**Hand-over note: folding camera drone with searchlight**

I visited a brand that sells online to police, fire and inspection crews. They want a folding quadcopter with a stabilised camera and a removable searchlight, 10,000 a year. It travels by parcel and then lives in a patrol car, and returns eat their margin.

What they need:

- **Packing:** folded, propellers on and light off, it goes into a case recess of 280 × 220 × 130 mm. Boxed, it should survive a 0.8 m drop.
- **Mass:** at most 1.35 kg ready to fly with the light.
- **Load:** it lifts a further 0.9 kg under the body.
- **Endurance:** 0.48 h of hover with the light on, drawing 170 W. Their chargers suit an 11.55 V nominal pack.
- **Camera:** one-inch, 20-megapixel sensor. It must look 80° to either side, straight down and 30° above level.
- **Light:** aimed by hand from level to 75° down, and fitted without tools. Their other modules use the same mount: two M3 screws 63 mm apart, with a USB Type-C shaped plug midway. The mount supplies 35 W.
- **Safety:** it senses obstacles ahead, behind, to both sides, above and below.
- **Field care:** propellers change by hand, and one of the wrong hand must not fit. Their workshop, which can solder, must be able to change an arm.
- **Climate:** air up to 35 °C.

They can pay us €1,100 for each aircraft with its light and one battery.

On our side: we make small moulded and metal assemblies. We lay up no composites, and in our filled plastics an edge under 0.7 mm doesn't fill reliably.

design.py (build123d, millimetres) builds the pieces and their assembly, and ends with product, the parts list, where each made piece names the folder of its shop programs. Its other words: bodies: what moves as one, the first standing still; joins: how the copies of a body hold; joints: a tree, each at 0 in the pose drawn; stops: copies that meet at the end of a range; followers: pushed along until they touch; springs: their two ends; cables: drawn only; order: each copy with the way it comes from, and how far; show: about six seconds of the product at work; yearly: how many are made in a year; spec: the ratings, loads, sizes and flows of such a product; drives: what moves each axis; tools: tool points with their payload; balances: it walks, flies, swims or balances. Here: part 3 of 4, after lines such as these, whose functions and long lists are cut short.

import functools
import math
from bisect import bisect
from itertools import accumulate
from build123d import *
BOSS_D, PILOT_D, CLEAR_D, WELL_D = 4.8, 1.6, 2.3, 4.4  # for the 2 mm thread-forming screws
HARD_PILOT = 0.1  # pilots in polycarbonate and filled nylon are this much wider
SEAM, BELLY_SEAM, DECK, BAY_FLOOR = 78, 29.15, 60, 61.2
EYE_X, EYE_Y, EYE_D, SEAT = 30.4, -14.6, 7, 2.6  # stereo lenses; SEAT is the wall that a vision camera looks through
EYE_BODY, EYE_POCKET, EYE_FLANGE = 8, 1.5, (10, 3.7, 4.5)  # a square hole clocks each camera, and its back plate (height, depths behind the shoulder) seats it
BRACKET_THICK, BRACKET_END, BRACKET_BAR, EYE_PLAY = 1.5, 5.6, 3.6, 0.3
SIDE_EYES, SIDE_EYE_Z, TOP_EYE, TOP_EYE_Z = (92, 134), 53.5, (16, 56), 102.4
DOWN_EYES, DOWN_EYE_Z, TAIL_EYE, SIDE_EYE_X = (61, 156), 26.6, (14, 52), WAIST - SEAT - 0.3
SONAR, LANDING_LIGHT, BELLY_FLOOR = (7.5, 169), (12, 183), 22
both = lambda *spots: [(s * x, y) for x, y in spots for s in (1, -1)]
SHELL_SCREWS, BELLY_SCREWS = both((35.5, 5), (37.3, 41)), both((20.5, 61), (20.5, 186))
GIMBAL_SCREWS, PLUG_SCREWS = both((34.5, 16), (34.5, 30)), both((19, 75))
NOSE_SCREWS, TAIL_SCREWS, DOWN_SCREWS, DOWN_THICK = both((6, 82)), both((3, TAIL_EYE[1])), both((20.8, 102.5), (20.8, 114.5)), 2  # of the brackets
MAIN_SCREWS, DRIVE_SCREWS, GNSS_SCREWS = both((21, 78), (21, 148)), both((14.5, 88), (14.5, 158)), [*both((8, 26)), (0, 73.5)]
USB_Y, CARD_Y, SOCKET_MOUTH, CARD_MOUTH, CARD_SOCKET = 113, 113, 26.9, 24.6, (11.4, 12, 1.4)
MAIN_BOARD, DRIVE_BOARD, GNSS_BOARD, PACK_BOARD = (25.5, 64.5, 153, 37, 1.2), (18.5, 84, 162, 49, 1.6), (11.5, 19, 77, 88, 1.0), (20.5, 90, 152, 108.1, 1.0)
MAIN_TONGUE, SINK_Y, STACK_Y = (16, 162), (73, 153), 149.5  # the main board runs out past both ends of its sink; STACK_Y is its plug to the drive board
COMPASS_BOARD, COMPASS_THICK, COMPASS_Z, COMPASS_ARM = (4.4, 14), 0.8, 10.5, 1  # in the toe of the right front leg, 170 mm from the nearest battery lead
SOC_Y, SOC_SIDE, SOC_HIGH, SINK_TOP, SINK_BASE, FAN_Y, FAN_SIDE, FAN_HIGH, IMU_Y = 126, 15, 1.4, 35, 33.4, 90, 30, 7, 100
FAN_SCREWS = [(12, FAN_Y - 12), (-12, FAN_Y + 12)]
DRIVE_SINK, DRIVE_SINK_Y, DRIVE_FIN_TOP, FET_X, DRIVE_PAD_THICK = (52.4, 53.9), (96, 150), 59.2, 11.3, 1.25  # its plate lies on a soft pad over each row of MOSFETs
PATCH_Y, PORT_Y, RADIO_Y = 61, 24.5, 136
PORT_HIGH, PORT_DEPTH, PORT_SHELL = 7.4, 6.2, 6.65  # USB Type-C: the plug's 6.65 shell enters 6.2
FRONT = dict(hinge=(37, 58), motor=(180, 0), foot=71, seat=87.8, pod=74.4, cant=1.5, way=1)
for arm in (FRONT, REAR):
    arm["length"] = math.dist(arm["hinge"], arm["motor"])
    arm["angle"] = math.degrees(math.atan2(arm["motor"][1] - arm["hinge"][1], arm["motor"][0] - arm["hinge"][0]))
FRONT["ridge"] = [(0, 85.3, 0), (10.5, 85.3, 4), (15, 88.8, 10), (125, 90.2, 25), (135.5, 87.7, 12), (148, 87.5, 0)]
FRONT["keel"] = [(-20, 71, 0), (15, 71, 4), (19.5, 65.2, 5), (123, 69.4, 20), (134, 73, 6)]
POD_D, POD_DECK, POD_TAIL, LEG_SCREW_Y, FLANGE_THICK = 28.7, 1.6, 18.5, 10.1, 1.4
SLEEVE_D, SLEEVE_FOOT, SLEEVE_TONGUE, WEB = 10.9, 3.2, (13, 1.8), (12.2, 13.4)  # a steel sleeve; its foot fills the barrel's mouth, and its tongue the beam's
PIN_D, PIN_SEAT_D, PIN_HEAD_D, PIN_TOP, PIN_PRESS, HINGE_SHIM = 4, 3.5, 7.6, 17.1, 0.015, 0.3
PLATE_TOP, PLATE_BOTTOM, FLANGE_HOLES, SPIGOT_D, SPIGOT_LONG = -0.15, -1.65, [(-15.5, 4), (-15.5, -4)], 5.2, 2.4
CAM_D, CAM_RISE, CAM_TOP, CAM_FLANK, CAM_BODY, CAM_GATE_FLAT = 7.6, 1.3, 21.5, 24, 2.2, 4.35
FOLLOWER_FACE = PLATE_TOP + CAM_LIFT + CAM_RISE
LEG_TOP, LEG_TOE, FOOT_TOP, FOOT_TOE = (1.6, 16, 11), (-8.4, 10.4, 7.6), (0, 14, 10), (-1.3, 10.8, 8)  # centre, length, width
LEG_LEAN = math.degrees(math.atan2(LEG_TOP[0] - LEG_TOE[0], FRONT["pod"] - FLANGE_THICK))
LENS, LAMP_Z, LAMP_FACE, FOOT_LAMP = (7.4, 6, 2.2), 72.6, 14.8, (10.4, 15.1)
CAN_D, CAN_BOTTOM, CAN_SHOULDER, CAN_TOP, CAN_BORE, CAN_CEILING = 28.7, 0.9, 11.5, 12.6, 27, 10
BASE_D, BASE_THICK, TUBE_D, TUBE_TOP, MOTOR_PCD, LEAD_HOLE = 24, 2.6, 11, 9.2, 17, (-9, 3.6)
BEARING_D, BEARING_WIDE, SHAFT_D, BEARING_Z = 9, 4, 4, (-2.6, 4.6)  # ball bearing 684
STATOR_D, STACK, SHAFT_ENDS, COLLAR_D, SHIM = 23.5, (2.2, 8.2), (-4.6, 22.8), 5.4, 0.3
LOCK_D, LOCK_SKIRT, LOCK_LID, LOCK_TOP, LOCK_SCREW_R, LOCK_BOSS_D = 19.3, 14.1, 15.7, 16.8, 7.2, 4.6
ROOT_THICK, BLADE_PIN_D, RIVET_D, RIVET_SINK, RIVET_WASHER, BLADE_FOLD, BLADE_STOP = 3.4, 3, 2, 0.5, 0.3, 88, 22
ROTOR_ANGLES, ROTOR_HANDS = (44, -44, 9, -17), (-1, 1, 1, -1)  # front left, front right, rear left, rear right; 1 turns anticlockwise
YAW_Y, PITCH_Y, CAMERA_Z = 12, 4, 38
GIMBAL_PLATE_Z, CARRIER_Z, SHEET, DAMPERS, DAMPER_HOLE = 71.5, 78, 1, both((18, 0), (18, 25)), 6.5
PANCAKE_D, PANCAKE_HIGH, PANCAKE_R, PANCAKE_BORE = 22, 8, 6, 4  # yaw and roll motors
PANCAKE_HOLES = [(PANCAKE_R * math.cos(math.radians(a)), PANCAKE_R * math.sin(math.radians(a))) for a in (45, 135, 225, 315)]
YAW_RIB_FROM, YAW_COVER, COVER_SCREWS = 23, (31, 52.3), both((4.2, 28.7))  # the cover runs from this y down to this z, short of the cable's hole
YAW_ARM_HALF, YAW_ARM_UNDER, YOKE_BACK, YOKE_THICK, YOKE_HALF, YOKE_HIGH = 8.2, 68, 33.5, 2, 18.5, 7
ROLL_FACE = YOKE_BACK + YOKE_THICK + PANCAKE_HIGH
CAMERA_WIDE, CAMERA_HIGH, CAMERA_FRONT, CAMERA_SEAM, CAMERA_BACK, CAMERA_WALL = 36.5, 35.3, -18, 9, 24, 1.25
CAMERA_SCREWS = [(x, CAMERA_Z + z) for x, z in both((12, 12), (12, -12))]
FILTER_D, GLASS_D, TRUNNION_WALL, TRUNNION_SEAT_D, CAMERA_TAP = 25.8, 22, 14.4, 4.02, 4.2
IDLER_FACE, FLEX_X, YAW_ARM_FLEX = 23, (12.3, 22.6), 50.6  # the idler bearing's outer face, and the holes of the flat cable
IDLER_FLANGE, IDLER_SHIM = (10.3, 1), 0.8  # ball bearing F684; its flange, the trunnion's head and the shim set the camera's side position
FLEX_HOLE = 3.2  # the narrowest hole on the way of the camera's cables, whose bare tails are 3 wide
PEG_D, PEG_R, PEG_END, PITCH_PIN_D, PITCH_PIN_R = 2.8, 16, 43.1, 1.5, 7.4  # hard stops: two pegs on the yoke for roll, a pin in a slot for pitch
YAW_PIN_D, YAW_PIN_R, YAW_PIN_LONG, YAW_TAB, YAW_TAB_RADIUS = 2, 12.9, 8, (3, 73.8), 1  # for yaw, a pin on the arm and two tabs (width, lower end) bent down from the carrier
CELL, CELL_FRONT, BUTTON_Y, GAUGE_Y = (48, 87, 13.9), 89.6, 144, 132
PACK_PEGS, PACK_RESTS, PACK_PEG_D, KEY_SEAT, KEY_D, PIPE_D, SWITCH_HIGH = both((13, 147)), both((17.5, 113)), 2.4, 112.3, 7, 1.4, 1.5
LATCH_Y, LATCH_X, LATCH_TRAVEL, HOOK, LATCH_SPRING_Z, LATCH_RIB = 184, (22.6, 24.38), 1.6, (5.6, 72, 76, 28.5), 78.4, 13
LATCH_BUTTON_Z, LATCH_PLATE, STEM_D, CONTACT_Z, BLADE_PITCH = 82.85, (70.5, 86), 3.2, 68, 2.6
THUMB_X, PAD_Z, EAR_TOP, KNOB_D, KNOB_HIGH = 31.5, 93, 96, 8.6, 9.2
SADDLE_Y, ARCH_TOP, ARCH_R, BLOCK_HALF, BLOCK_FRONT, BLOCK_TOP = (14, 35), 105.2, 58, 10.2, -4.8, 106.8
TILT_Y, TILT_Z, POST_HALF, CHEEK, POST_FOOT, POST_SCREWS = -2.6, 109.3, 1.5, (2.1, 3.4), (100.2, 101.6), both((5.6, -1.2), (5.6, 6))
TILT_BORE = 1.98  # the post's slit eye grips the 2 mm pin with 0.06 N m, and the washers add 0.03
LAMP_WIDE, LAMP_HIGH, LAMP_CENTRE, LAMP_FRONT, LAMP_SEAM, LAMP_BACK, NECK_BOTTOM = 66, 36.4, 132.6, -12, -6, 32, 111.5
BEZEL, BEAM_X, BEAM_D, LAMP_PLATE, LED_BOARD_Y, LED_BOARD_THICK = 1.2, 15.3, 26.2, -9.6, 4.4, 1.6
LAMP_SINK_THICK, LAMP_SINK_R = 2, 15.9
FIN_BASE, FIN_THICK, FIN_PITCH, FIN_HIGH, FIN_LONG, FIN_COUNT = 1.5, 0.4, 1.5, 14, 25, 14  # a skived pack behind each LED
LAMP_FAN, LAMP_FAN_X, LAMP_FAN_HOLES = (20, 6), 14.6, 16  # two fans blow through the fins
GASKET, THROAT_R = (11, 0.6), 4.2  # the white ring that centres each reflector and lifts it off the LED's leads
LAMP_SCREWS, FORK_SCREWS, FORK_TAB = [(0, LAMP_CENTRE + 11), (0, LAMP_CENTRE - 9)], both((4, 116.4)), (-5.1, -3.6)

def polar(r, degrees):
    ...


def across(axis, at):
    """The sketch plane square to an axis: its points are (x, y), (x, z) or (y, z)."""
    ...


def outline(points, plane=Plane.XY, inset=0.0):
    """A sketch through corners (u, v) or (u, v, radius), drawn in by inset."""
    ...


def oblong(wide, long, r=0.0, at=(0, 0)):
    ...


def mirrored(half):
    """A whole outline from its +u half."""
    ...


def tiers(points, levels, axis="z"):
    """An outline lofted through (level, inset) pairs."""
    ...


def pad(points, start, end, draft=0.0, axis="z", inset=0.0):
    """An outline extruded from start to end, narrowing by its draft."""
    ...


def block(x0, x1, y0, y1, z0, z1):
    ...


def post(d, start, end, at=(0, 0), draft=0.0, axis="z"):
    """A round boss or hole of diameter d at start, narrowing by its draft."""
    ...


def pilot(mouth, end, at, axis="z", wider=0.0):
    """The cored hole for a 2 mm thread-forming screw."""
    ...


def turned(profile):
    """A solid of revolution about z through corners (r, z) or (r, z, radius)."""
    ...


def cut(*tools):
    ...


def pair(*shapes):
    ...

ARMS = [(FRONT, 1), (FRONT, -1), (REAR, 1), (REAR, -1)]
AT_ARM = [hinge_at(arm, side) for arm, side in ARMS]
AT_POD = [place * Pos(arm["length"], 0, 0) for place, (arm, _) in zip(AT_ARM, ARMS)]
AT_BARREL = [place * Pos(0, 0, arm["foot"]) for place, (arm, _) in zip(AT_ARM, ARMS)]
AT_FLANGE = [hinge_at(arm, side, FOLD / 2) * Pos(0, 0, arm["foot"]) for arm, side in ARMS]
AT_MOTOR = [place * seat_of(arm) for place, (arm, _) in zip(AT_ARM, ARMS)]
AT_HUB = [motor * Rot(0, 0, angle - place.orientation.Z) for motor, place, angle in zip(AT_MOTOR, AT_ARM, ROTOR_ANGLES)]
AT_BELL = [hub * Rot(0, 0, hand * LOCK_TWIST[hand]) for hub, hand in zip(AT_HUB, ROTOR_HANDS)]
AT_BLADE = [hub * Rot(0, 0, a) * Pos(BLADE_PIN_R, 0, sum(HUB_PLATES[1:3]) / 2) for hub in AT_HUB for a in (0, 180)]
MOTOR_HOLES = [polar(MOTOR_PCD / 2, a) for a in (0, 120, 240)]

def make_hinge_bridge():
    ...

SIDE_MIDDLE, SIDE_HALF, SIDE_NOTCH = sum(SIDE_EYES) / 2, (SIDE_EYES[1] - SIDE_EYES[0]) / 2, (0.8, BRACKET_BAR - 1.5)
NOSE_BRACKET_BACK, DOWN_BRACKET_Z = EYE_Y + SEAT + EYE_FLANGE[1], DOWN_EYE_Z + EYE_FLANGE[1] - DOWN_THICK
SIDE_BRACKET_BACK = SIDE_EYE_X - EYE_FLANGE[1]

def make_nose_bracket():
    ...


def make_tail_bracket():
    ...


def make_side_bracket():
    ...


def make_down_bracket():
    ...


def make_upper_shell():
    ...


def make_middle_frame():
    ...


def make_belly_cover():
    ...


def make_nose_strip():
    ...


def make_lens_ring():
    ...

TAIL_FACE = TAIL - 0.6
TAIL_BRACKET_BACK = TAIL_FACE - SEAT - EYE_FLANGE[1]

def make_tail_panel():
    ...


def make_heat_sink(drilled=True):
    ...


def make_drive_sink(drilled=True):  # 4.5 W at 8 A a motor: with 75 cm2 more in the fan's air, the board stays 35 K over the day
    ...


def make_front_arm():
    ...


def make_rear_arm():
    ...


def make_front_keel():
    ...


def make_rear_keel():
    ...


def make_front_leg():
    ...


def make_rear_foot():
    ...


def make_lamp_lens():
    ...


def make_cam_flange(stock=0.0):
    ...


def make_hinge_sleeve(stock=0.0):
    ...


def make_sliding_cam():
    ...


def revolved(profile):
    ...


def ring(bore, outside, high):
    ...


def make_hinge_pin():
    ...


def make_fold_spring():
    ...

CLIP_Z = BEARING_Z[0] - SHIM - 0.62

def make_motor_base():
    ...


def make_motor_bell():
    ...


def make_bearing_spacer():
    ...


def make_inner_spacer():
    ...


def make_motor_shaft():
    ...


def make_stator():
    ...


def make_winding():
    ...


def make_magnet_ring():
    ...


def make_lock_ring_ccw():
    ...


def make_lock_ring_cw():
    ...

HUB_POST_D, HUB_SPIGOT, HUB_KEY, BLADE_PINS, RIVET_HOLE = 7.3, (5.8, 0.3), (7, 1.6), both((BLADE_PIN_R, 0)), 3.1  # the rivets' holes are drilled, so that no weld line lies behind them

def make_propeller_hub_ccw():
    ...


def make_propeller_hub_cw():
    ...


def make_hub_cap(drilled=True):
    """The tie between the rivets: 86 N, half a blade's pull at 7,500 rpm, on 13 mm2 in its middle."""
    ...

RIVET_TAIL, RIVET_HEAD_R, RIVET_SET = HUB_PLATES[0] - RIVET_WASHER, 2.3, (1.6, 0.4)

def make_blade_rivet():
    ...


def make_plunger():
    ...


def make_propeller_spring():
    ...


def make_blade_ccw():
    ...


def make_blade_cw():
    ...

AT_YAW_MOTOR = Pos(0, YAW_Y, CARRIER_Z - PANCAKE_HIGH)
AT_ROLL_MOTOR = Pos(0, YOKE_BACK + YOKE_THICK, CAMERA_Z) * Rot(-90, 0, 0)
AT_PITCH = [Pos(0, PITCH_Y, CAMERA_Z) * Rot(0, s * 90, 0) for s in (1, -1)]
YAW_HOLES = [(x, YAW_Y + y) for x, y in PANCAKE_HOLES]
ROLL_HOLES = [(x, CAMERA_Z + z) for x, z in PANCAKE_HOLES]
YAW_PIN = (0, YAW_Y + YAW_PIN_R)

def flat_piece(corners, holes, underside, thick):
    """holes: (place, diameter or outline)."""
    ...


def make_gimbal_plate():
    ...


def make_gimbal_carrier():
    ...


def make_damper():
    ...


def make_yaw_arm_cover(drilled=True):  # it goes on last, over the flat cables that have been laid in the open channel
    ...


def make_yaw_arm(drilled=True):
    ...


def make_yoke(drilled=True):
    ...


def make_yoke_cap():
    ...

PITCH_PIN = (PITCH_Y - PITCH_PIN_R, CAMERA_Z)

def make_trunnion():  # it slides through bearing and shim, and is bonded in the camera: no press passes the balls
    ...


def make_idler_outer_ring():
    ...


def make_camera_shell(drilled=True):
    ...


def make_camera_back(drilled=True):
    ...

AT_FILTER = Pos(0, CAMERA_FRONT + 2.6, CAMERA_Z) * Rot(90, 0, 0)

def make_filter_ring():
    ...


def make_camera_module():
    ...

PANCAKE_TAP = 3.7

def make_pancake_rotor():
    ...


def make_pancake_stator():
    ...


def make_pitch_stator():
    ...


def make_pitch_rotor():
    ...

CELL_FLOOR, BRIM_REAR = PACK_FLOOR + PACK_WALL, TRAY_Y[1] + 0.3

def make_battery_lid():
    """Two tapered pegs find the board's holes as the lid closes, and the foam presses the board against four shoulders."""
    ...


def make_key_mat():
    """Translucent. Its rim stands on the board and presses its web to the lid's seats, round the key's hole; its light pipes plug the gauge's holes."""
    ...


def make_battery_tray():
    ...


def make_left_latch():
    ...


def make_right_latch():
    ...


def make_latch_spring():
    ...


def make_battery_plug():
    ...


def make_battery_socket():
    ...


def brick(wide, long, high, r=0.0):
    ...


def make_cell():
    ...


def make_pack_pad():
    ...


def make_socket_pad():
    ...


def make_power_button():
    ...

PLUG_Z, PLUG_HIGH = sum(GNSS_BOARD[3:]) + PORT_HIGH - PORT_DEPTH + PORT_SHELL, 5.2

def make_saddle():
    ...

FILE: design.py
STUD_HEAD, STUD_LONG, KNOB_WAIST = 5.6, 12, 2.2


def make_thumb_stud():
    with BuildPart() as stud:
        with BuildSketch():
            RegularPolygon(2.75, 6, major_radius=False)
        extrude(amount=2)
        add(post(3, 0, -STUD_LONG))
    return stud.part


def make_thumb_knob():
    r = KNOB_D / 2
    with BuildPart() as knob:
        revolve(outline([(0, 0), (3.1, 0), (r, KNOB_WAIST - 0.6), (r, KNOB_WAIST), (r - 0.1, KNOB_HIGH, 0.6), (0, KNOB_HIGH)], Plane.XZ), Axis.Z)
        cut(*(post(0.9, KNOB_WAIST + 0.6, KNOB_HIGH + 1, polar(r + 0.05, 22.5 * k), -0.8) for k in range(16)))
        cut(Pos(0, 0, STUD_HEAD) * make_thumb_stud())
    return knob.part


POST_FOOT_REAR = POST_SCREWS[-1][1] + 2.1


def make_tilt_post(drilled=True):
    low, high = POST_FOOT
    side_view = [(TILT_Y - 0.7, high), (TILT_Y - 0.7, high + 0.5), (TILT_Y - 2.05, high + 0.5), (TILT_Y - 1.97, TILT_Z + 2, 1.95), (TILT_Y + 1.97, TILT_Z + 2, 1.95), (TILT_Y + 2.07, high)]
    with BuildPart() as upright:
        extrude(outline(mirrored([(7.8, TILT_Y - 0.7, 2), (7.8, POST_FOOT_REAR, 2)]), across("z", low)), high - low)
        add(pad(side_view, -2, 2, axis="x") & pad(oblong(2 * POST_HALF + 0.16, 20), high, TILT_Z + 3, 0.6))
        cut(*(post(1.9, low - 1, high + 1, p) for p in POST_SCREWS), pad(oblong(6, 0.5, 0, (0, TILT_Y)), TILT_Z + 0.4, TILT_Z + 3))
        if drilled:
            cut(post(TILT_BORE, -3, 3, (TILT_Y, TILT_Z), axis="x"))
    return upright.part


def make_tilt_fork(drilled=True):
    front, back = FORK_TAB
    side_view = [(front, BLOCK_TOP, 2.45), (TILT_Y + 2.8, BLOCK_TOP), (TILT_Y + 2.8, TILT_Z + 0.5, 2), (back, 114), (front, 114)]
    with BuildPart() as fork:
        add(pad(mirrored([(CHEEK[1] + 0.1, 112.8), (6.2, 113.8, 1), (6.2, 118.6, 1.8)]), front, back, axis="y"))
        add(pair(pad(side_view, 0, 5, axis="x") & pad(oblong(CHEEK[1] - CHEEK[0] + 0.06, 30, 0, (sum(CHEEK) / 2, TILT_Z)), front, 2, 0.6, "y")))
        cut(*(post(1.9, front - 1, back + 0.01, p, axis="y") for p in FORK_SCREWS))
        if drilled:
            cut(post(TILT_BORE, -5, 5, (TILT_Y, TILT_Z), axis="x"))
    return fork.part


LAMP_OUTLINE = oblong(LAMP_WIDE, LAMP_HIGH, LAMP_HIGH / 2 - 0.4, (0, LAMP_CENTRE))
LAMP_NECK = mirrored([(7.1, NECK_BOTTOM, 0.8), (12.3, NECK_BOTTOM + 6.5)])
BEAMS, LAMP_FANS, AT_LAMP_CENTRE, RIM_NICKS = both((BEAM_X, LAMP_CENTRE)), both((LAMP_FAN_X, LAMP_CENTRE)), Pos(0, 0, LAMP_CENTRE), (40, 180)
LAMP_FAN_BACK = LAMP_BACK - 1.25
AT_LED_BOARD = Pos(0, LED_BOARD_Y + LED_BOARD_THICK, LAMP_CENTRE) * Rot(90, 0, 0)
LAMP_WELL = LED_BOARD_Y + LED_BOARD_THICK + LAMP_SINK_THICK


def make_lamp_rim():
    with BuildPart() as rim:
        add([tiers(LAMP_OUTLINE, [(LAMP_SEAM, 0), (LAMP_FRONT + 0.8, 0.1), (LAMP_FRONT + 0.2, 0.4), (LAMP_FRONT, 0.9)], "y"), pad(LAMP_NECK, LAMP_SEAM, LAMP_SEAM - 2.8, 1, "y")])
        cut(pad(LAMP_OUTLINE, LAMP_SEAM + 0.1, LAMP_PLATE, 1, "y", 1.2), pad(LAMP_OUTLINE, LAMP_FRONT - 1, LAMP_FRONT + BEZEL, axis="y", inset=2.2))
        add([*(post(BOSS_D - 0.3, LED_BOARD_Y, LAMP_PLATE, p, -1, "y") for p in LAMP_SCREWS), *(post(3.8, FORK_TAB[0], LAMP_PLATE, p, -1, "y") for p in FORK_SCREWS),
             *(post(BEAM_D + 3.2, LAMP_PLATE, LAMP_PLATE + 1.2, p, axis="y") - post(BEAM_D + 1.3, LAMP_PLATE - 1, LAMP_PLATE + 2, p, axis="y") for p in BEAMS)])
        cut(*(post(BEAM_D - 1, LAMP_FRONT, LAMP_PLATE + 0.5, p, axis="y") for p in BEAMS), *(pilot(LED_BOARD_Y + 1, LED_BOARD_Y - 7.5, p, "y", HARD_PILOT) for p in LAMP_SCREWS),
            *(post(1.35 + HARD_PILOT, FORK_TAB[0] + 1, LAMP_PLATE, p, axis="y") for p in FORK_SCREWS))
        cut(*(AT_LAMP_CENTRE * Pos(s * (LAMP_WIDE - LAMP_HIGH) / 2, 0, 0) * Rot(0, s * a, 0) * block(-0.5, 0.5, LAMP_FRONT, LAMP_FRONT + 0.25, LAMP_HIGH / 2 - 2.6, LAMP_HIGH / 2)
              for s in (1, -1) for a in RIM_NICKS))
    return rim.part


def lamp_body(wall=0.0):
    start = LAMP_SEAM - bool(wall)
    can = pad(LAMP_OUTLINE, start, LAMP_BACK - wall, 1, "y", wall)
    return can.fillet(4.5 - wall, can.edges().group_by(Axis.Y)[-1]) + pad(LAMP_NECK, start, 9 - wall, 1, "y", wall * 0.9)


def fork_notch():
    return pad(mirrored([(CHEEK[1] + 0.35, LAMP_SEAM - 1), (CHEEK[1] + 0.2, 4)]), NECK_BOTTOM - 0.5, NECK_BOTTOM + 2)


def lamp_inlets():
    """A round window with a cross behind each fan, whose frame is bonded round it and parts inlet from outlet"""
    bore, cross = LAMP_FAN[0] - 1.4, lambda x, z: [pad(oblong(*size, 0, (x, z)), LAMP_BACK - 3, LAMP_BACK + 2, axis="y") for size in ((1, 22), (22, 1))]
    return [post(bore, LAMP_BACK + 1, LAMP_BACK - 2, p, axis="y").cut(*cross(*p)) for p in LAMP_FANS]


def lamp_outlets(side):
    """Slots over (1) or under (-1) the fins; the last one below airs the driver"""
    slots = [*(oblong(3.2, FIN_HIGH - 1.5, 1, (LAMP_FAN_X + 4.6 * k - 6.9, LAMP_WELL + FIN_BASE + FIN_HIGH / 2)) for k in range(4)), *[oblong(8, 5, 1, (17.4, 0))] * (side < 0)]
    return pair(*(pad(slot, LAMP_CENTRE + side * 22, LAMP_CENTRE + side * 12, 1) for slot in slots))


def make_lamp_shell():
    with BuildPart() as shell:
        add(lamp_body())
        cut(lamp_body(1.2).cut(*(post(6.6, LAMP_WELL, LAMP_BACK, p, -1, "y") for p in LAMP_SCREWS)))
        cut(fork_notch(), *(post(WELL_D, LAMP_WELL + 1.5, LAMP_BACK + 1, p, -1, "y") for p in LAMP_SCREWS), *(post(CLEAR_D, LAMP_WELL - 1, LAMP_WELL + 2, p, axis="y") for p in LAMP_SCREWS),
            *lamp_inlets(), *lamp_outlets(1), *lamp_outlets(-1))
        add(pair(*(post(1.9, LAMP_BACK - 1, LAMP_FAN_BACK - 3, (LAMP_FAN_X + LAMP_FAN_HOLES / 2, LAMP_CENTRE + s * LAMP_FAN_HOLES / 2), 1, "y") for s in (1, -1))))  # pegs for the fans
    return shell.part


def make_lamp_bezel():
    with BuildPart() as bezel:
        add(pad(LAMP_OUTLINE, LAMP_FRONT, LAMP_FRONT + BEZEL, axis="y", inset=2.25))
        cut(*(post(BEAM_D, LAMP_FRONT - 1, LAMP_FRONT + 2, p, axis="y") for p in BEAMS))
    return bezel.part


def reflector_profile(wall=0.85):
    """A parabola from the LED's hole to the mouth, with a flange."""
    deep, mouth, throat = LED_BOARD_Y - GASKET[1] - LAMP_PLATE, BEAM_D / 2 - 0.7, THROAT_R
    curve = [(r, deep * (r * r - throat ** 2) / (mouth ** 2 - throat ** 2)) for r in (throat + (mouth - throat) * k / 5 for k in range(6))]
    return curve, [(r + wall * (1.9 - 0.7 * k / 5), z * (deep - 1) / deep) for k, (r, z) in enumerate(curve)], deep


def make_reflector():
    inner, outer, deep = reflector_profile()
    flange = BEAM_D / 2 + 0.58
    with BuildPart() as reflector:
        with BuildSketch(Plane.XZ):
            with BuildLine():
                Spline(*inner)
                Polyline(inner[-1], (flange, deep), (flange, deep - 1.6))
                Spline((flange, deep - 1.6), *outer[-2::-1])
                Line(outer[0], inner[0])
            make_face()
        revolve(axis=Axis.Z)
    return reflector.part


LED_BOARD, LED_DISC_D = oblong(59, 29, 14), 14
LED_WINDOWS = [(p, LED_DISC_D + 0.4) for p in both((BEAM_X, 0))]
LED_BOARD_HOLES = [((x, z - LAMP_CENTRE), CLEAR_D) for x, z in LAMP_SCREWS]


LAMP_SINK, LAMP_SINK_HOLES = oblong(LAMP_WIDE - LAMP_HIGH + 2 * LAMP_SINK_R, 2 * LAMP_SINK_R, LAMP_SINK_R - 0.4), [(p, 2.5) for p, _ in LED_BOARD_HOLES]
FIN_PACK = (FIN_COUNT - 1) * FIN_PITCH + FIN_THICK


def make_lamp_sink():
    return flat_piece(LAMP_SINK, LAMP_SINK_HOLES, -LAMP_SINK_THICK, LAMP_SINK_THICK)


def make_lamp_fins():
    with BuildPart() as fins:
        Box(FIN_PACK, FIN_LONG, FIN_BASE, align=(Align.CENTER, Align.CENTER, Align.MIN))
        with BuildSketch(across("z", FIN_BASE)):
            with GridLocations(FIN_PITCH, 0, FIN_COUNT, 1):
                Rectangle(FIN_THICK, FIN_LONG)
        extrude(amount=FIN_HIGH)
    return fins.part


def make_led_gasket():
    with BuildPart() as gasket:
        add([post(GASKET[0], 0, GASKET[1]), post(2 * THROAT_R - 0.1, 0, GASKET[1] + 0.5)])
        cut(pad(oblong(5.1, 5.1), 0, 2))
    return gasket.part


def make_lamp_fan():
    side, high = LAMP_FAN
    with BuildPart() as fan:
        extrude(outline(oblong(side, side, 2)), high)
        cut(post(side - 1.4, 0, high), *(post(2, 0, high, p[:2]) for p in oblong(LAMP_FAN_HOLES, LAMP_FAN_HOLES)))
        add([post(10, 0.5, high), *(Rot(0, 0, a) * block(-side / 2 + 0.3, side / 2 - 0.3, -0.5, 0.5, high - 0.8, high) for a in (0, 90)),
             *(Rot(0, 0, 72 * k) * Pos(0, 0, 2.7) * Rot(35, 0, 0) * block(4, 8.6, -2.4, 2.4, -0.2, 0.2) for k in range(5))])
    return fan.part


def make_led():
    with BuildPart() as led:
        extrude(outline(oblong(5, 5)), 0.7)
        add([post(LED_DISC_D, 0, -LED_BOARD_THICK), turned([(0, 0.7), (2.3, 0.7), (2.3, 2.9, 2.1), (0, 2.9)])])
    return led.part


def make_port_socket():
    with BuildPart() as socket:
        extrude(outline(oblong(9, 3.3, 1.5)), PORT_HIGH)
        cut(pad(oblong(8.35, 2.55, 1.2), PORT_HIGH - PORT_DEPTH, PORT_HIGH))
    return socket.part


def make_port_plug():
    with BuildPart() as plug:
        extrude(outline(oblong(12, 6.6, 0.8)), PLUG_HIGH)
        add(pad(oblong(8.25, 2.45, 1.15), 0, -PORT_SHELL))
    return plug.part


# ---------------------------------------------------------------- boards
# Where the leads land, in each board's x and y
PHASE_PADS = [[(side * 16, y + k * 8.6) for k in (-1, 0, 1)] for y in (109.5, 136.5) for side in (1, -1)]
ARM_LAMP_PADS = [(side * 15.5, y) for y in (93.4, 152.6) for side in (1, -1)]
BATTERY_PADS, GAUGE_PADS, ACCESSORY_PADS = [(x, 88) for x in (1.8, 5.4, -1.8, -5.4)], (-9.4, 87), (9.4, 87)
# All the main board's sockets are on its underside, round the sink, and are plugged through the open belly.
MAIN_PLUGS = {"nose": (-19.2, 69), "satellite": (-8, 68.3), "camera": (-0.3, 67.5), "camera 2": (3.1, 67.5), "gimbal": (9, 68.3), "top": (19.2, 69), "fan": (22, 87), "compass": (-21.5, 88), "left": (21.8, 125), "right": (-21.8, 125),
              "left antenna": (21.8, 137), "right antenna": (-21.8, 137), "tail": (-10, 157.5), "belly": (0, 158.2), "down": (10, 157.5)}
# Wires enter side-entry JST SH sockets, 3 high, which clear the down bracket and its cameras: the way along y that each faces, its mouth, its plug's back, and the wires' level
SIDE_ENTRY, SH_MOUTH, SH_BACK, SH_Z = {"satellite": -1, "gimbal": -1, "fan": 1, "compass": 1, "belly": 1}, 2.6, 4.6, MAIN_BOARD[3] - 1.5
SUR_SOCKETS, SUR_MOUTH, SUR_BACK, SUR_Z = ("compass",), 1.3, 3.3, MAIN_BOARD[3] - 0.9  # the smaller JST SUR, so that the four-way plugs of compass and gimbal don't fit each other's socket
GNSS_PLUG, PORT_POWER_PLUG, COMPASS_PADS = (0, 67), (6.6, 35.5), (0, 4.6)
PACK_PADS, CELL_PADS, STRAP_WIDE, BALANCE_PADS, PACK_DATA_PADS = [(x, 95) for x in (1.7, 4.6, -1.7, -4.6)], [(15.7, 94), (-11.2, 94)], 8, (18.4, 124), (-18.4, 133)
LAMP_PADS, LAMP_PAD_PITCH, LED_PADS, LAMP_FAN_PADS = (0, -12.9), 2.8, both((16.5, 10.4)), both((11.5, -12.6))


def board_outline(size):
    return oblong(2 * size[0], size[2] - size[1], 2, (0, (size[1] + size[2]) / 2))


def bare_board(size, screws):
    return flat_piece(board_outline(size), [(p, 2.2) for p in screws], 0, size[4])


MAIN_OUTLINE = mirrored([(MAIN_BOARD[0], MAIN_BOARD[1], 2), (MAIN_BOARD[0], MAIN_BOARD[2], 2), (MAIN_TONGUE[0], MAIN_BOARD[2], 1.5), (*MAIN_TONGUE, 2)])
COMPASS_OUTLINE, PACK_HOLES = oblong(*COMPASS_BOARD, 1), [(p, PACK_PEG_D + 0.2) for p in PACK_PEGS]


def make_main_board():
    return flat_piece(MAIN_OUTLINE, [(p, 2.2) for p in MAIN_SCREWS], 0, MAIN_BOARD[4])


def make_compass_board():
    return flat_piece(COMPASS_OUTLINE, [], 0, COMPASS_THICK)


def make_drive_board():
    return bare_board(DRIVE_BOARD, DRIVE_SCREWS)


def make_satellite_board():
    return bare_board(GNSS_BOARD, GNSS_SCREWS)


def make_pack_board():
    return flat_piece(board_outline(PACK_BOARD), PACK_HOLES, 0, PACK_BOARD[4])


def make_lamp_board():
    return flat_piece(LED_BOARD, [*LED_BOARD_HOLES, *LED_WINDOWS], 0, LED_BOARD_THICK)


THERMAL_PAD, THERMAL_PAD_THICK = oblong(SOC_SIDE, SOC_SIDE, 1, (0, SOC_Y)), 0.8  # squeezed by a quarter


def make_thermal_pad():
    return flat_piece(THERMAL_PAD, [], SINK_TOP, THERMAL_PAD_THICK)


DRIVE_PAD = oblong(6, DRIVE_SINK_Y[1] - DRIVE_SINK_Y[0] - 1, 1, (0, sum(DRIVE_SINK_Y) / 2))


def make_drive_pad():  # the MOSFETs squeeze it by a fifth or more
    return flat_piece(DRIVE_PAD, [], DRIVE_SINK[0] - DRIVE_PAD_THICK, DRIVE_PAD_THICK)


# ---------------------------------------------------------------- bought parts
def make_vision_camera():
    with BuildPart() as camera:
        extrude(outline(oblong(EYE_BODY, EYE_BODY, 1)), -EYE_FLANGE[1])
        add(pad(oblong(EYE_BODY, EYE_FLANGE[0], 1), -EYE_FLANGE[1], -EYE_FLANGE[2]))
        add(turned([(0, 0), (EYE_D / 2, 0), (EYE_D / 2, SEAT), (2.75, SEAT), (2.2, SEAT - 0.5), (1.2, SEAT - 0.5), (0.7, SEAT - 0.15), (0, SEAT - 0.1)]))
    return camera.part


def sensor(d, deep):
    """A round unit that looks through a wall, with a collar behind it."""
    return revolved([(0, -deep), (d / 2 + 0.8, -deep), (d / 2 + 0.8, 0), (d / 2, 0), (d / 2, SEAT - 0.1), (d / 2 - 0.8, SEAT - 0.1), (d / 2 - 0.8, SEAT - 0.5), (0, SEAT - 0.5)])


def make_blower():
    with BuildPart() as blower:
        extrude(outline(oblong(FAN_SIDE, FAN_SIDE, 3)), -FAN_HIGH)
        cut(post(20, -FAN_HIGH, -1), block(-9, 9, 0, FAN_SIDE, -FAN_HIGH + 1, -1), *(post(2.2, 1, -9, (x, y - FAN_Y)) for x, y in FAN_SCREWS), *(post(4.4, -3, -9, (x, y - FAN_Y)) for x, y in FAN_SCREWS))
        add([post(11, -1, -FAN_HIGH + 0.6), *(Rot(0, 0, 30 * k) * block(5, 9.4, -0.25, 0.25, -2, -FAN_HIGH + 1) for k in range(12))])
    return blower.part


def make_usb_socket():
    with BuildPart() as socket:  # USB Type-C receptacle, 8.94 x 3.26 outside
        extrude(outline(oblong(8.94, 3.26, 1.2, (0, 1.63)), across("x", 0)), -7.3)
        cut(pad(oblong(8.34, 2.56, 1.1, (0, 1.63)), 0, -6.2, axis="x") - block(-7, -1.5, -3.3, 3.3, 1.3, 2))
    return socket.part


def make_card_socket():
    with BuildPart() as socket:  # for microSD, 15 x 11 x 1
        long, wide, high = CARD_SOCKET
        add(block(0, long, -wide / 2, wide / 2, 0, high))
        cut(block(0, long - 0.4, -5.6, 5.6, 0.2, high - 0.15))
    return socket.part


STACK_HIGH, STACK_SOCKET = DRIVE_BOARD[3] - sum(MAIN_BOARD[3:]), (13.2, 3.2, 4.4)


def make_stack_header():
    """A shroud with a lead-in round the pins."""
    long, wide, high = STACK_SOCKET
    with BuildPart() as header:
        extrude(outline(oblong(long + 1.8, wide + 1.8)), STACK_HIGH - 1)
        cut(tiers(oblong(long, wide), [(STACK_HIGH - high, -0.1), (STACK_HIGH - 1.6, -0.1), (STACK_HIGH - 1, -0.6)]))
    return header.part


def pan_screw(d, long, forming=False):
    head_r, high = (0.95 * d, 0.83 * d) if forming else (d, 0.8 * d)
    tip = [(0, -long), (0.1 * d, -long), (d / 2, 0.8 * d - long)] if forming else [(0, -long), (0.38 * d, -long), (d / 2, 0.12 * d - long)]
    with BuildPart() as screw:
        revolve(outline([*tip, (d / 2, 0), (head_r, 0), (head_r, high, 0.4 * d), (0, high)], Plane.XZ), Axis.Z)
        cut(*(Rot(0, 0, a) * pad([(-0.55 * d, high), (0, 0.15 * d), (0.55 * d, high)], -0.12 * d, 0.12 * d, axis="y") for a in (0, 90)))
    return screw.part


def make_e_clip():
    with BuildPart() as clip:
        with BuildSketch():
            Circle(3.5)
            Circle(1.6, mode=Mode.SUBTRACT)
            Polygon((0, -1.35), (4, -1.9), (4, 1.9), (0, 1.35), align=None, mode=Mode.SUBTRACT)
        extrude(amount=0.6)
    return clip.part


# ---------------------------------------------------------------- assembly
DOWN, FORWARD, AFT = Rot(180, 0, 0), Rot(90, 0, 0), Rot(-90, 0, 0)
sideways = lambda s: Rot(0, 90 * s, 0)
AT_SIDE_BRACKETS = [Pos(s * SIDE_BRACKET_BACK, SIDE_MIDDLE, SIDE_EYE_Z) * Rot(0, 0, 90 * s) * FORWARD for s in (1, -1)]
AT_EYES = [*(Pos(x, EYE_Y + SEAT, z) * FORWARD for x, z in both((EYE_X, SEAM))), *(place * Pos(s * (y - SIDE_MIDDLE), 0, EYE_FLANGE[1]) for s, place in zip((1, -1), AT_SIDE_BRACKETS) for y in SIDE_EYES),
           *(Pos(x, TAIL_FACE - SEAT, z) * AFT for x, z in both(TAIL_EYE)), *(Pos(x, y, TOP_EYE_Z - SEAT) for x, y in both(TOP_EYE)), *(Pos(0, y, DOWN_EYE_Z) * DOWN for y in DOWN_EYES)]
AT_LENS = [*(pod * Pos(LAMP_FACE - 1.2, 0, LAMP_Z) * sideways(1) * Rot(0, 0, 90) for pod in AT_POD[:2]), *(pod * Pos(FOOT_LAMP[0], 0, FOOT_LAMP[1] + LENS[2]) * DOWN for pod in AT_POD[2:])]
LEG_TAPER = math.degrees(math.atan2((LEG_TOP[2] - LEG_TOE[2]) / 2, FRONT["pod"]))
AT_ANTENNA = Pos(LEG_TOE[0], LEG_TOE[2] / 2 - 1.25, 0) * Rot(0, LEG_LEAN, 0) * Rot(-LEG_TAPER, 0, 0) * Pos(0, -0.3, 18)
AT_COMPASS = Pos(LEG_TOE[0], 1.32 - LEG_TOE[2] / 2, 0) * Rot(0, LEG_LEAN, 0) * Rot(LEG_TAPER, 0, 0) * Pos(0, 0, COMPASS_Z) * FORWARD * Rot(0, 180, 0)
LEG_SOCKET = (5.4, 2, 8)
AT_LEG_SOCKET = Pos(LEG_TOE[0], 1.3 - LEG_TOE[2] / 2, 0) * Rot(0, LEG_LEAN, 0) * Rot(LEG_TAPER, 0, 0) * Pos(0, LEG_SOCKET[1] / 2, 56)
AT_IDLER = AT_PITCH[1] * Pos(0, 0, IDLER_FACE - BEARING_WIDE)

AT_BUSHES = [*(motor * Pos(0, 0, z) for motor in (AT_YAW_MOTOR, AT_ROLL_MOTOR) for z in (PANCAKE_HIGH, -2)), Pos(0, ROLL_FACE, YAW_ARM_FLEX) * AFT, *(Pos(x, YOKE_BACK, z) * AFT for x, z in both((FLEX_X[0], CAMERA_Z)))]
AT_TILT = [Pos(0, TILT_Y, TILT_Z) * sideways(s) for s in (1, -1)]
MAIN_TOP, DRIVE_TOP, GNSS_TOP, PACK_TOP = (size[3] + size[4] for size in (MAIN_BOARD, DRIVE_BOARD, GNSS_BOARD, PACK_BOARD))

if __name__ == "__main__":
    front_arm, rear_arm, front_keel, rear_keel, leg, foot, lens = make_front_arm(), make_rear_arm(), make_front_keel(), make_rear_keel(), make_front_leg(), make_rear_foot(), make_lamp_lens()
    copies = lambda piece, places: [place * piece for place in places]
    turning = lambda way, places: [place for place, hand in zip(places, ROTOR_HANDS) if hand == way]
    screw_5, screw_6, screw_10, small_screw = pan_screw(2, 5, True), pan_screw(2, 6, True), pan_screw(2, 10, True), pan_screw(1.7, 5, True)
    m16_4, m16_5, m16_6, m2_4 = pan_screw(1.6, 4), pan_screw(1.6, 5), pan_screw(1.6, 6), pan_screw(2, 4)
    inner_ring, outer_ring = ring(SHAFT_D, 5.66, BEARING_WIDE), ring(5.7, BEARING_D, BEARING_WIDE)
    bearing_places = [motor * Pos(0, 0, z) for motor in AT_MOTOR for z in BEARING_Z]
    assembly = Compound(children=[
        make_middle_frame(),  # Middle frame-1
        make_upper_shell(),  # Upper shell-1
        make_belly_cover(),  # Belly cover-1
        make_nose_strip(),  # Nose strip-1
        make_tail_panel(),  # Tail panel-1
        *copies(make_lens_ring(), [Pos(x, EYE_Y + 0.6, z) * FORWARD for x, z in both((EYE_X, SEAM))]),  # Lens ring
        *copies(make_vision_camera(), AT_EYES),  # Vision camera
        Pos(0, NOSE_BRACKET_BACK, 0) * FORWARD * make_nose_bracket(),  # Nose bracket-1
        Pos(0, TAIL_BRACKET_BACK + BRACKET_THICK, 0) * FORWARD * make_tail_bracket(),  # Tail bracket-1
        *copies(make_side_bracket(), AT_SIDE_BRACKETS),  # Side bracket
        make_down_bracket(),  # Down bracket-1
        *copies(screw_5, [*(Pos(x, NOSE_BRACKET_BACK, z) * AFT for x, z in NOSE_SCREWS), *(Pos(x, TAIL_BRACKET_BACK, z) * FORWARD for x, z in TAIL_SCREWS)]),  # Bracket screw
        *copies(screw_6, [Pos(x, y, DOWN_BRACKET_Z + DOWN_THICK) for x, y in DOWN_SCREWS]),  # Down bracket screw
        *copies(sensor(10, 4), [Pos(x, y, BELLY_FLOOR + SEAT) * DOWN for x, y in both(SONAR)]),  # Sonar
        *copies(sensor(6, 2), [Pos(x, y, BELLY_FLOOR + SEAT) * DOWN for x, y in both(LANDING_LIGHT)]),  # Landing light
        *copies(ring(3, 4, -4), [Pos(x, y, PAD_Z) for x, y in both((THUMB_X, PORT_Y))]),  # Port insert
        *copies(pan_screw(2, 8, True), [Pos(x, y, SEAM - 2.4) * DOWN for x, y in SHELL_SCREWS]),  # Shell screw
        *copies(screw_6, [Pos(x, y, BELLY_SEAM - 1.5) * DOWN for x, y in BELLY_SCREWS]),  # Belly screw
        Pos(0, 0, DRIVE_BOARD[3]) * make_drive_board(),  # Drive board-1
        make_drive_sink(),  # Drive sink-1
        *copies(make_drive_pad(), [Pos(s * FET_X, 0, 0) for s in (1, -1)]),  # Drive pad
        *copies(screw_10, [Pos(x, y, DRIVE_BOARD[3]) * DOWN for x, y in DRIVE_SCREWS]),  # Drive board screw
        Pos(0, 0, MAIN_BOARD[3]) * make_main_board(),  # Main board-1
        Pos(0, SOC_Y, MAIN_BOARD[3] - SOC_HIGH) * brick(SOC_SIDE, SOC_SIDE, SOC_HIGH),  # Processor-1
        Pos(0, IMU_Y, MAIN_TOP) * brick(14, 14, 6, 1.5),  # Inertial module-1
        Pos(0, RADIO_Y, MAIN_TOP) * brick(22, 17, 2.6, 0.6),  # Radio module-1
        Pos(SOCKET_MOUTH, USB_Y, MAIN_TOP) * make_usb_socket(),  # USB socket-1
        Pos(-CARD_MOUTH, CARD_Y, MAIN_TOP) * make_card_socket(),  # Card socket-1
        Pos(0, STACK_Y, MAIN_TOP) * make_stack_header(),  # Stacking header-1
        Pos(0, STACK_Y, DRIVE_BOARD[3]) * DOWN * brick(*STACK_SOCKET),  # Stacking socket-1
        make_thermal_pad(),  # Thermal pad-1
        make_heat_sink(),  # Heat sink-1
        *copies(screw_10, [Pos(x, y, SINK_BASE) * DOWN for x, y in MAIN_SCREWS]),  # Main board screw
        Pos(0, FAN_Y, SINK_BASE) * make_blower(),  # Blower-1
        *copies(pan_screw(2, 6), [Pos(x, y, SINK_BASE - 3) * DOWN for x, y in FAN_SCREWS]),  # Blower screw
        Pos(0, 0, GNSS_BOARD[3]) * make_satellite_board(),  # Satellite board-1
        Pos(0, PATCH_Y, GNSS_TOP) * brick(18, 18, 4, 1.5),  # Patch antenna-1
        Pos(0, PORT_Y, GNSS_TOP) * make_port_socket(),  # Port socket-1
        *copies(screw_6, [Pos(x, y, GNSS_BOARD[3]) * DOWN for x, y in GNSS_SCREWS]),  # Satellite board screw
        make_battery_plug(),  # Battery plug-1
        *copies(screw_6, [Pos(x, y, CONTACT_Z + 0.5) for x, y in PLUG_SCREWS]),  # Plug screw
        *copies(front_arm, AT_ARM[:2]),  # Front arm
        *copies(rear_arm, AT_ARM[2:]),  # Rear arm
        *copies(front_keel, AT_ARM[:2]),  # Front keel
        *copies(rear_keel, AT_ARM[2:]),  # Rear keel
        *copies(leg, AT_POD[:2]),  # Front leg
        *copies(foot, AT_POD[2:]),  # Rear foot
        *copies(screw_6, [pod * Pos(0, s * LEG_SCREW_Y, arm["pod"] + 0.7) * DOWN for pod, (arm, _) in zip(AT_POD, ARMS) for s in (1, -1)]),  # Leg screw
        *copies(lens, AT_LENS),  # Lamp lens
        *copies(brick(3.6, 5, 1.2, 0.8), [place * Pos(0, 0, -1.2) for place in AT_LENS]),  # Arm lamp
        *copies(brick(4, 0.6, 46), [pod * AT_ANTENNA for pod in AT_POD[:2]]),  # Leg antenna
        *copies(brick(*LEG_SOCKET), [pod * AT_LEG_SOCKET for pod in AT_POD[:2]]),  # Leg socket
        AT_POD[COMPASS_ARM] * AT_COMPASS * make_compass_board(),  # Compass board-1
        *copies(make_hinge_sleeve(), AT_BARREL),  # Hinge sleeve
        make_hinge_bridge(),  # Hinge bridge-1
        *copies(make_cam_flange(), AT_FLANGE),  # Cam flange
        *copies(make_hinge_pin(), AT_FLANGE),  # Hinge pin
        *copies(ring(4, 8, HINGE_SHIM), [place * Pos(0, 0, WEB[1]) for place in AT_BARREL]),  # Hinge shim
        *copies(make_sliding_cam(), AT_BARREL),  # Sliding cam
        *copies(make_fold_spring(), [place * Pos(0, 0, FOLLOWER_FACE + CAM_BODY) for place in AT_BARREL]),  # Fold spring
        *copies(screw_6, [place * (Pos(x, y, PLATE_TOP) if arm is FRONT else Pos(x, y, PLATE_BOTTOM) * DOWN) for place, (arm, _) in zip(AT_FLANGE, ARMS) for x, y in FLANGE_HOLES]),  # Hinge screw
        *copies(make_motor_base(), AT_MOTOR),  # Motor base
        *copies(m2_4, [motor * Pos(x, y, -BASE_THICK - POD_DECK) * DOWN for motor in AT_MOTOR for x, y in MOTOR_HOLES]),  # Motor screw
        *copies(outer_ring, bearing_places),  # Bearing outer ring
        *copies(inner_ring, bearing_places),  # Bearing inner ring
        *copies(make_bearing_spacer(), [motor * Pos(0, 0, BEARING_Z[0] + BEARING_WIDE) for motor in AT_MOTOR]),  # Bearing spacer
        *copies(make_inner_spacer(), [motor * Pos(0, 0, BEARING_Z[0] + BEARING_WIDE) for motor in AT_MOTOR]),  # Inner spacer
        *copies(make_stator(), AT_MOTOR),  # Stator
        *copies(make_winding(), AT_MOTOR),  # Winding
        *copies(make_motor_bell(), AT_BELL),  # Motor bell
        *copies(make_magnet_ring(), AT_BELL),  # Magnet ring
        *copies(make_motor_shaft(), AT_BELL),  # Motor shaft
        *copies(ring(4.05, 5.5, SHIM), [bell * Pos(0, 0, BEARING_Z[0] - SHIM) for bell in AT_BELL]),  # Shaft shim
        *copies(make_e_clip(), [bell * Pos(0, 0, CLIP_Z) for bell in AT_BELL]),  # Shaft clip
        *copies(make_lock_ring_ccw(), turning(1, AT_BELL)),  # Lock ring CCW
        *copies(make_lock_ring_cw(), turning(-1, AT_BELL)),  # Lock ring CW
        *copies(m16_5, [bell * Pos(x, y, LOCK_LID - 0.3) for bell in AT_BELL for x, y in both((LOCK_SCREW_R, 0))]),  # Lock screw
        *copies(make_propeller_spring(), [hub * Pos(0, 0, CAN_TOP) for hub in AT_HUB]),  # Propeller spring
        *copies(make_plunger(), AT_HUB),  # Plunger
        *copies(make_propeller_hub_ccw(), turning(1, AT_HUB)),  # Propeller hub CCW
        *copies(make_propeller_hub_cw(), turning(-1, AT_HUB)),  # Propeller hub CW
        *copies(make_hub_cap(), AT_HUB),  # Hub cap
        *copies(make_blade_rivet(), [hub * Pos(p) for hub in AT_HUB for p in BLADE_PINS]),  # Blade rivet
        *copies(ring(2.2, 5, RIVET_WASHER), [hub * Pos(x, y, RIVET_TAIL) for hub in AT_HUB for x, y in BLADE_PINS]),  # Rivet washer
        *copies(make_blade_ccw(), [place for k, place in enumerate(AT_BLADE) if ROTOR_HANDS[k // 2] > 0]),  # Blade CCW
        *copies(make_blade_cw(), [place for k, place in enumerate(AT_BLADE) if ROTOR_HANDS[k // 2] < 0]),  # Blade CW
        make_gimbal_plate(),  # Gimbal plate-1
        *copies(screw_5, [Pos(x, y, GIMBAL_PLATE_Z + SHEET) for x, y in GIMBAL_SCREWS]),  # Gimbal plate screw
        *copies(make_damper(), [Pos(x, y, GIMBAL_PLATE_Z) for x, y in DAMPERS]),  # Damper
        make_gimbal_carrier(),  # Gimbal carrier-1
        *copies(m16_4, [Pos(x, y, CARRIER_Z + SHEET) for x, y in YAW_HOLES]),  # Carrier screw
        *copies(make_pancake_stator(), [AT_YAW_MOTOR, AT_ROLL_MOTOR]),  # Gimbal motor stator
        *copies(make_pancake_rotor(), [AT_YAW_MOTOR, AT_ROLL_MOTOR]),  # Gimbal motor rotor
        make_yaw_arm(),  # Yaw arm-1
        make_yaw_arm_cover(),  # Yaw arm cover-1
        *copies(pan_screw(1.6, 3), [Pos(x, y, YAW_ARM_UNDER - 1) * DOWN for x, y in COVER_SCREWS]),  # Cover screw
        Pos(*YAW_PIN, YAW_ARM_UNDER) * post(YAW_PIN_D, 0, YAW_PIN_LONG),  # Yaw stop pin-1
        *copies(m16_5, [Pos(x, y, YAW_ARM_UNDER) * DOWN for x, y in YAW_HOLES]),  # Yaw screw
        *copies(m16_5, [Pos(x, ROLL_FACE + 2, z) * AFT for x, z in ROLL_HOLES]),  # Roll screw
        make_yoke(),  # Yoke-1
        *copies(m16_5, [Pos(x, YOKE_BACK, z) * FORWARD for x, z in ROLL_HOLES]),  # Yoke screw
        *copies(ring(FLEX_HOLE, PANCAKE_BORE - 0.05, 2), AT_BUSHES),  # Cable bush
        *copies(make_yoke_cap(), AT_PITCH),  # Yoke cap
        AT_PITCH[0] * make_pitch_stator(),  # Pitch motor stator-1
        AT_PITCH[0] * make_pitch_rotor(),  # Pitch motor rotor-1
        AT_PITCH[1] * make_trunnion(),  # Trunnion-1
        AT_IDLER * make_idler_outer_ring(),  # Idler outer ring-1
        AT_IDLER * inner_ring,  # Idler inner ring-1
        AT_IDLER * Pos(0, 0, -IDLER_SHIM) * ring(4.05, 5.5, IDLER_SHIM),  # Idler shim-1
        Pos(-TRUNNION_WALL - 0.1, *PITCH_PIN) * sideways(-1) * post(PITCH_PIN_D, 0, 6),  # Pitch stop pin-1
        make_camera_shell(),  # Camera shell-1
        make_camera_back(),  # Camera back-1
        make_camera_module(),  # Camera module-1
        *copies(m16_6, [Pos(x, CAMERA_SEAM + 2.6, z) * AFT for x, z in CAMERA_SCREWS]),  # Camera screw
        AT_FILTER * make_filter_ring(),  # Filter ring-1
        AT_FILTER * Pos(0, 0, 1.2) * post(GLASS_D, 0, 1),  # Filter glass-1
        make_battery_tray(),  # Battery tray-1
        make_battery_lid(),  # Battery lid-1
        *copies(make_cell(), [Pos(0, CELL_FRONT, CELL_FLOOR + k * CELL[2]) for k in range(3)]),  # Cell
        make_pack_pad(),  # Pack pad-1
        Pos(0, 0, PACK_BOARD[3]) * make_pack_board(),  # Pack board-1
        Pos(0, BUTTON_Y, PACK_TOP) * make_power_button(),  # Power button-1
        make_key_mat(),  # Key mat-1
        make_battery_socket(),  # Battery socket-1
        Pos(0, CELL_FRONT, CONTACT_Z + 1.5) * FORWARD * make_socket_pad(),  # Socket pad-1
        make_left_latch(),  # Left latch-1
        make_right_latch(),  # Right latch-1
        *copies(make_latch_spring(), [Pos(s * LATCH_RIB, LATCH_Y, LATCH_SPRING_Z) * sideways(s) for s in (1, -1)]),  # Latch spring
        make_saddle(),  # Saddle-1
        *copies(make_thumb_knob(), [Pos(x, y, EAR_TOP) for x, y in both((THUMB_X, PORT_Y))]),  # Thumb knob
        *copies(make_thumb_stud(), [Pos(x, y, EAR_TOP + STUD_HEAD) for x, y in both((THUMB_X, PORT_Y))]),  # Thumb stud
        Pos(0, PORT_Y, PLUG_Z) * make_port_plug(),  # Port plug-1
        make_tilt_post(),  # Tilt post-1
        *copies(small_screw, [Pos(x, y, POST_FOOT[0]) * DOWN for x, y in POST_SCREWS]),  # Post screw
        make_tilt_fork(),  # Tilt fork-1
        *copies(small_screw, [Pos(x, FORK_TAB[1], z) * AFT for x, z in FORK_SCREWS]),  # Fork screw
        AT_TILT[0] * Pos(0, 0, -3.5) * post(2, 0, 7),  # Tilt pin-1
        *copies(ring(2.2, 5, 0.5), [place * Pos(0, 0, POST_HALF + 0.04) for place in AT_TILT]),  # Tilt washer
        make_lamp_rim(),  # Lamp rim-1
        make_lamp_shell(),  # Lamp shell-1
        make_lamp_bezel(),  # Lamp bezel-1
        *copies(post(BEAM_D - 0.1, 0, 0.8), [Pos(x, LAMP_FRONT + BEZEL, z) * FORWARD for x, z in BEAMS]),  # Lamp glass
        *copies(make_reflector(), [Pos(x, LED_BOARD_Y - GASKET[1], z) * FORWARD for x, z in BEAMS]),  # Reflector
        *copies(make_led_gasket(), [Pos(x, LED_BOARD_Y, z) * FORWARD for x, z in BEAMS]),  # LED gasket
        AT_LED_BOARD * make_lamp_board(),  # Lamp board-1
        *copies(make_led(), [Pos(x, LED_BOARD_Y, z) * FORWARD for x, z in BEAMS]),  # LED
        AT_LED_BOARD * make_lamp_sink(),  # Lamp sink-1
        *copies(make_lamp_fins(), [Pos(x, LAMP_WELL, z) * AFT for x, z in LAMP_FANS]),  # Lamp fins
        *copies(make_lamp_fan(), [Pos(x, LAMP_FAN_BACK, z) * FORWARD for x, z in LAMP_FANS]),  # Lamp fan
        *copies(pan_screw(2, 12, True), [Pos(x, LAMP_WELL + 1.5, z) * AFT for x, z in LAMP_SCREWS]),  # Lamp screw
    ])


# ---------------------------------------------------------------- product
def names(piece, *numbers):
    return [f"{piece}-{n}" for n in numbers]


def each(piece, count):
    return names(piece, *range(1, count + 1))


def share(piece, k, count):
    """The copies of a piece that belong to arm k."""
    return names(piece, *range(k * count + 1, (k + 1) * count + 1))


def way(place, x=0, y=0, z=1):
    return [round(v, 4) for v in (place * Pos(x, y, z)).position - place.position]


def put(copies_, direction=None, travel=20, **more):
    return {"put": [copies_] if isinstance(copies_, str) else copies_, **({"from": direction, "travel": travel} if direction else {}), **more}


def made(material, finish, *pieces_, **more):
    return {name: {"folder": name.lower().replace(" ", "_"), "material": material, "finish": finish, **more} for name in pieces_}


def bought(name, finish, grams, material, **more):
    return {"bought": name, "finish": finish, "grams": grams, "material": material, **more}


def standard(size, *pieces_, finish="blackened steel"):
    return {name: {"bought": size, "finish": finish} for name in pieces_}


def tapped(start, end):
    return [{"male": False, "d": 1.6, "pitch": 0.35, "from": [x, y, start], "to": [x, y, end]} for x, y in PANCAKE_HOLES]


UP, BELOW, AHEAD, BEHIND, LEFT, RIGHT = [0, 0, 1], [0, 0, -1], [0, -1, 0], [0, 1, 0], [1, 0, 0], [-1, 0, 0]
ORANGE, CARBON, GREY, BLACK, SILVER = "#ff5f1f plastic", "#353333 plastic", "#454548 plastic", "#19191b plastic", "#cfcbcd paint"
IDLER = "flanged ball bearing F684ZZ, 4 x 9 x 4"
STATOR_SET = "wound stator 2306, 12 teeth, 850 rpm/V, 11.55 V, 15 A peak"
PANCAKE = "gimbal motor 22 x 8, brushless, hollow shaft, two bearings, magnetic encoder and driver, 12 V, 0.025 N m"
PITCH_MOTOR = "gimbal motor 17 x 4, brushless, hollow shaft, bearing, magnetic encoder and driver, 12 V, 0.012 N m"

pieces = {
    **made("PC-ABS", ORANGE, "Middle frame", "Upper shell", "Belly cover", "Lens ring", "Battery tray", "Battery lid", "Saddle", "Thumb knob"),
    **made("PC", ORANGE, "Lamp rim", "Lamp shell"),
    **made("PC-ABS", "#3c3c40 plastic", "Nose strip", "Tail panel", "Left latch", "Right latch"),
    **made("PC-ABS", GREY, "Front leg", "Rear foot"),
    **made("PA6-GF30", CARBON, "Front arm", "Rear arm", "Front keel", "Rear keel"),
    **made("PA6-GF30", "#2f2f31 plastic", "Lock ring CCW", "Lock ring CW", "Propeller hub CCW", "Propeller hub CW", "Hub cap"),
    **made("PA6-GF30", "#47464a plastic", "Blade CCW", "Blade CW"),
    **made("PC", "#f0f0ee plastic", "Lamp lens"),
    **made("PC", BLACK, "Lamp bezel"),
    **made("aluminium A380", "silver", "Reflector"),  # silvered, it takes up a twelfth of the light that strikes it
    **made("ABS", "#4a4548 plastic", "Yaw arm cover"),
    **made("ABS", SILVER, "Yoke cap"),
    **made("silicone", "dark grey rubber", "Damper", "Thermal pad", "Drive pad"),  # the pads' silicone is filled with ceramic
    **made("silicone", "light grey rubber", "Key mat"),
    **made("foam", "black foam", "Pack pad", "Socket pad"),
    **made("aluminium A380", SILVER, "Yoke", "Camera shell", "Camera back"),
    **made("aluminium A380", "#4a4548 paint", "Yaw arm"),
    **made("aluminium A380", "aluminium", "Heat sink", "Drive sink"),
    **made("aluminium 1050-H14", "aluminium", "Lamp sink", "Lamp fins"),
    **made("aluminium 5052-H32", "aluminium", "Gimbal plate", "Gimbal carrier", "Nose bracket", "Tail bracket", "Side bracket", "Down bracket"),
    **made("aluminium 6061-T6", "#262425 anodised", "Motor base", "Motor bell", "Filter ring"),
    **made("aluminium 6061-T6", "aluminium", "Bearing spacer", "Inner spacer"),
    **made("stainless steel 303", "stainless steel", "Trunnion"),
    **made("stainless steel 420", "stainless steel", "Hinge sleeve", "Cam flange", "Sliding cam", "Tilt post"),
    **made("stainless steel 304", "stainless steel", "Motor shaft", "Hinge pin", "Hinge bridge", "Plunger"),
    **made("stainless steel 304", "blackened steel", "Tilt fork"),
    **made("stainless steel 304", "blackened steel", "Blade rivet", set=True),
    **made("spring steel", "steel", "Fold spring", "Propeller spring", "Latch spring"),
    **made("FR4", "black plastic", "Main board", "Drive board", "Satellite board", "Compass board", "Pack board", "Lamp board"),
    **standard("TAPPING 2x5", "Gimbal plate screw", "Bracket screw"),
    **standard("TAPPING 2x6", "Belly screw", "Down bracket screw", "Satellite board screw", "Plug screw", "Leg screw", "Hinge screw"),
    **standard("TAPPING 2x8", "Shell screw"),
    **standard("TAPPING 2x10", "Main board screw", "Drive board screw"),
    **standard("TAPPING 2x12", "Lamp screw"),
    **standard("TAPPING 1.7x5", "Post screw", "Fork screw"),
    # All ISO 7045 screws are set with thread locker.
    **standard("ISO7045 M1.6x3", "Cover screw"),
    **standard("ISO7045 M1.6x4", "Carrier screw"),

    **standard("ISO7045 M1.6x5", "Lock screw", "Yaw screw", "Roll screw", "Yoke screw"),
    **standard("ISO7045 M1.6x6", "Camera screw"),
    **standard("ISO7045 M2x4", "Motor screw"),
    **standard("ISO7045 M2x6", "Blower screw"),
    **standard("DIN6799 3.2", "Shaft clip"),
    **standard("ISO4017 M3x12", "Thumb stud", finish="stainless steel"),
    **standard("INSERT M3x4", "Port insert", finish="brass"),
    **standard("BEARING 684", "Bearing outer ring", "Bearing inner ring", finish="steel"),
    "Tilt pin": bought("hardened dowel pin 2 m6 x 7, ISO 8734 C1", "stainless steel", 0.17, "stainless steel"),
    "Pitch stop pin": bought("dowel pin 1.5 m6 x 6, ISO 2338 A1", "stainless steel", 0.08, "stainless steel"),
    "Yaw stop pin": bought("dowel pin 2 m6 x 8, ISO 2338 A1", "stainless steel", 0.2, "stainless steel"),
    "Idler outer ring": bought(IDLER, "steel", 0.8, "bearing steel"),
    "Idler inner ring": bought(IDLER, "steel", 0.35, "bearing steel"),
    "Idler shim": bought("bearing shim 4 x 5.5 x 0.8", "brass", 0.07, "brass"),
    "Leg socket": bought("wire-to-wire socket with its plug, 6 way at 0.8, 0.5 A", "white plastic", 0.15, "nylon and bronze"),
    **standard("ISO7089 M2", "Rivet washer"),
    "LED gasket": bought("centring gasket for a 5 x 5 LED, 11 x 0.6", "white plastic", 0.07, "PBT"),
    "Lamp fan": bought("axial fan 20 x 20 x 6, 12 V 0.5 W", "black plastic", 2.5, "PBT"),
    "Stacking header": bought("shrouded board-to-board header, 2 x 10 at 1.27, 1 A a pin", "black plastic", 0.7, "LCP and brass"),
    "Stacking socket": bought("board-to-board receptacle, 2 x 10 at 1.27, 1 A a pin", "black plastic", 0.4, "LCP and bronze"),
    "Tilt washer": bought("wave spring washer 2.2 x 5, stainless, free height 0.9, 30 N at 0.5", "stainless steel", 0.02, "stainless steel"),
    "Cable bush": bought("nylon sleeve 3.2 x 4 x 2, rounded ends", "black plastic", 0.01, "nylon"),
    "Hinge shim": bought("shim ring 4 x 8 x 0.3, steel, DIN 988", "steel", 0.09, "steel"),
    "Shaft shim": bought("bearing shim 4 x 5.5 x 0.3", "brass", 0.03, "brass"),
    "Stator": bought(STATOR_SET, "steel", 7.7, "electrical steel"),
    "Winding": bought(STATOR_SET, "copper", 7.2, "enamelled copper wire"),
    "Magnet ring": bought("magnet ring, 14 neodymium poles on a steel yoke, 27 x 24 x 6.6", "nickel", 5.2, "neodymium and steel"),
    "Gimbal motor stator": bought(PANCAKE, "#4a4548 paint", 6.5, "aluminium, steel and copper", threads=tapped(PANCAKE_HIGH, PANCAKE_HIGH - PANCAKE_TAP)),
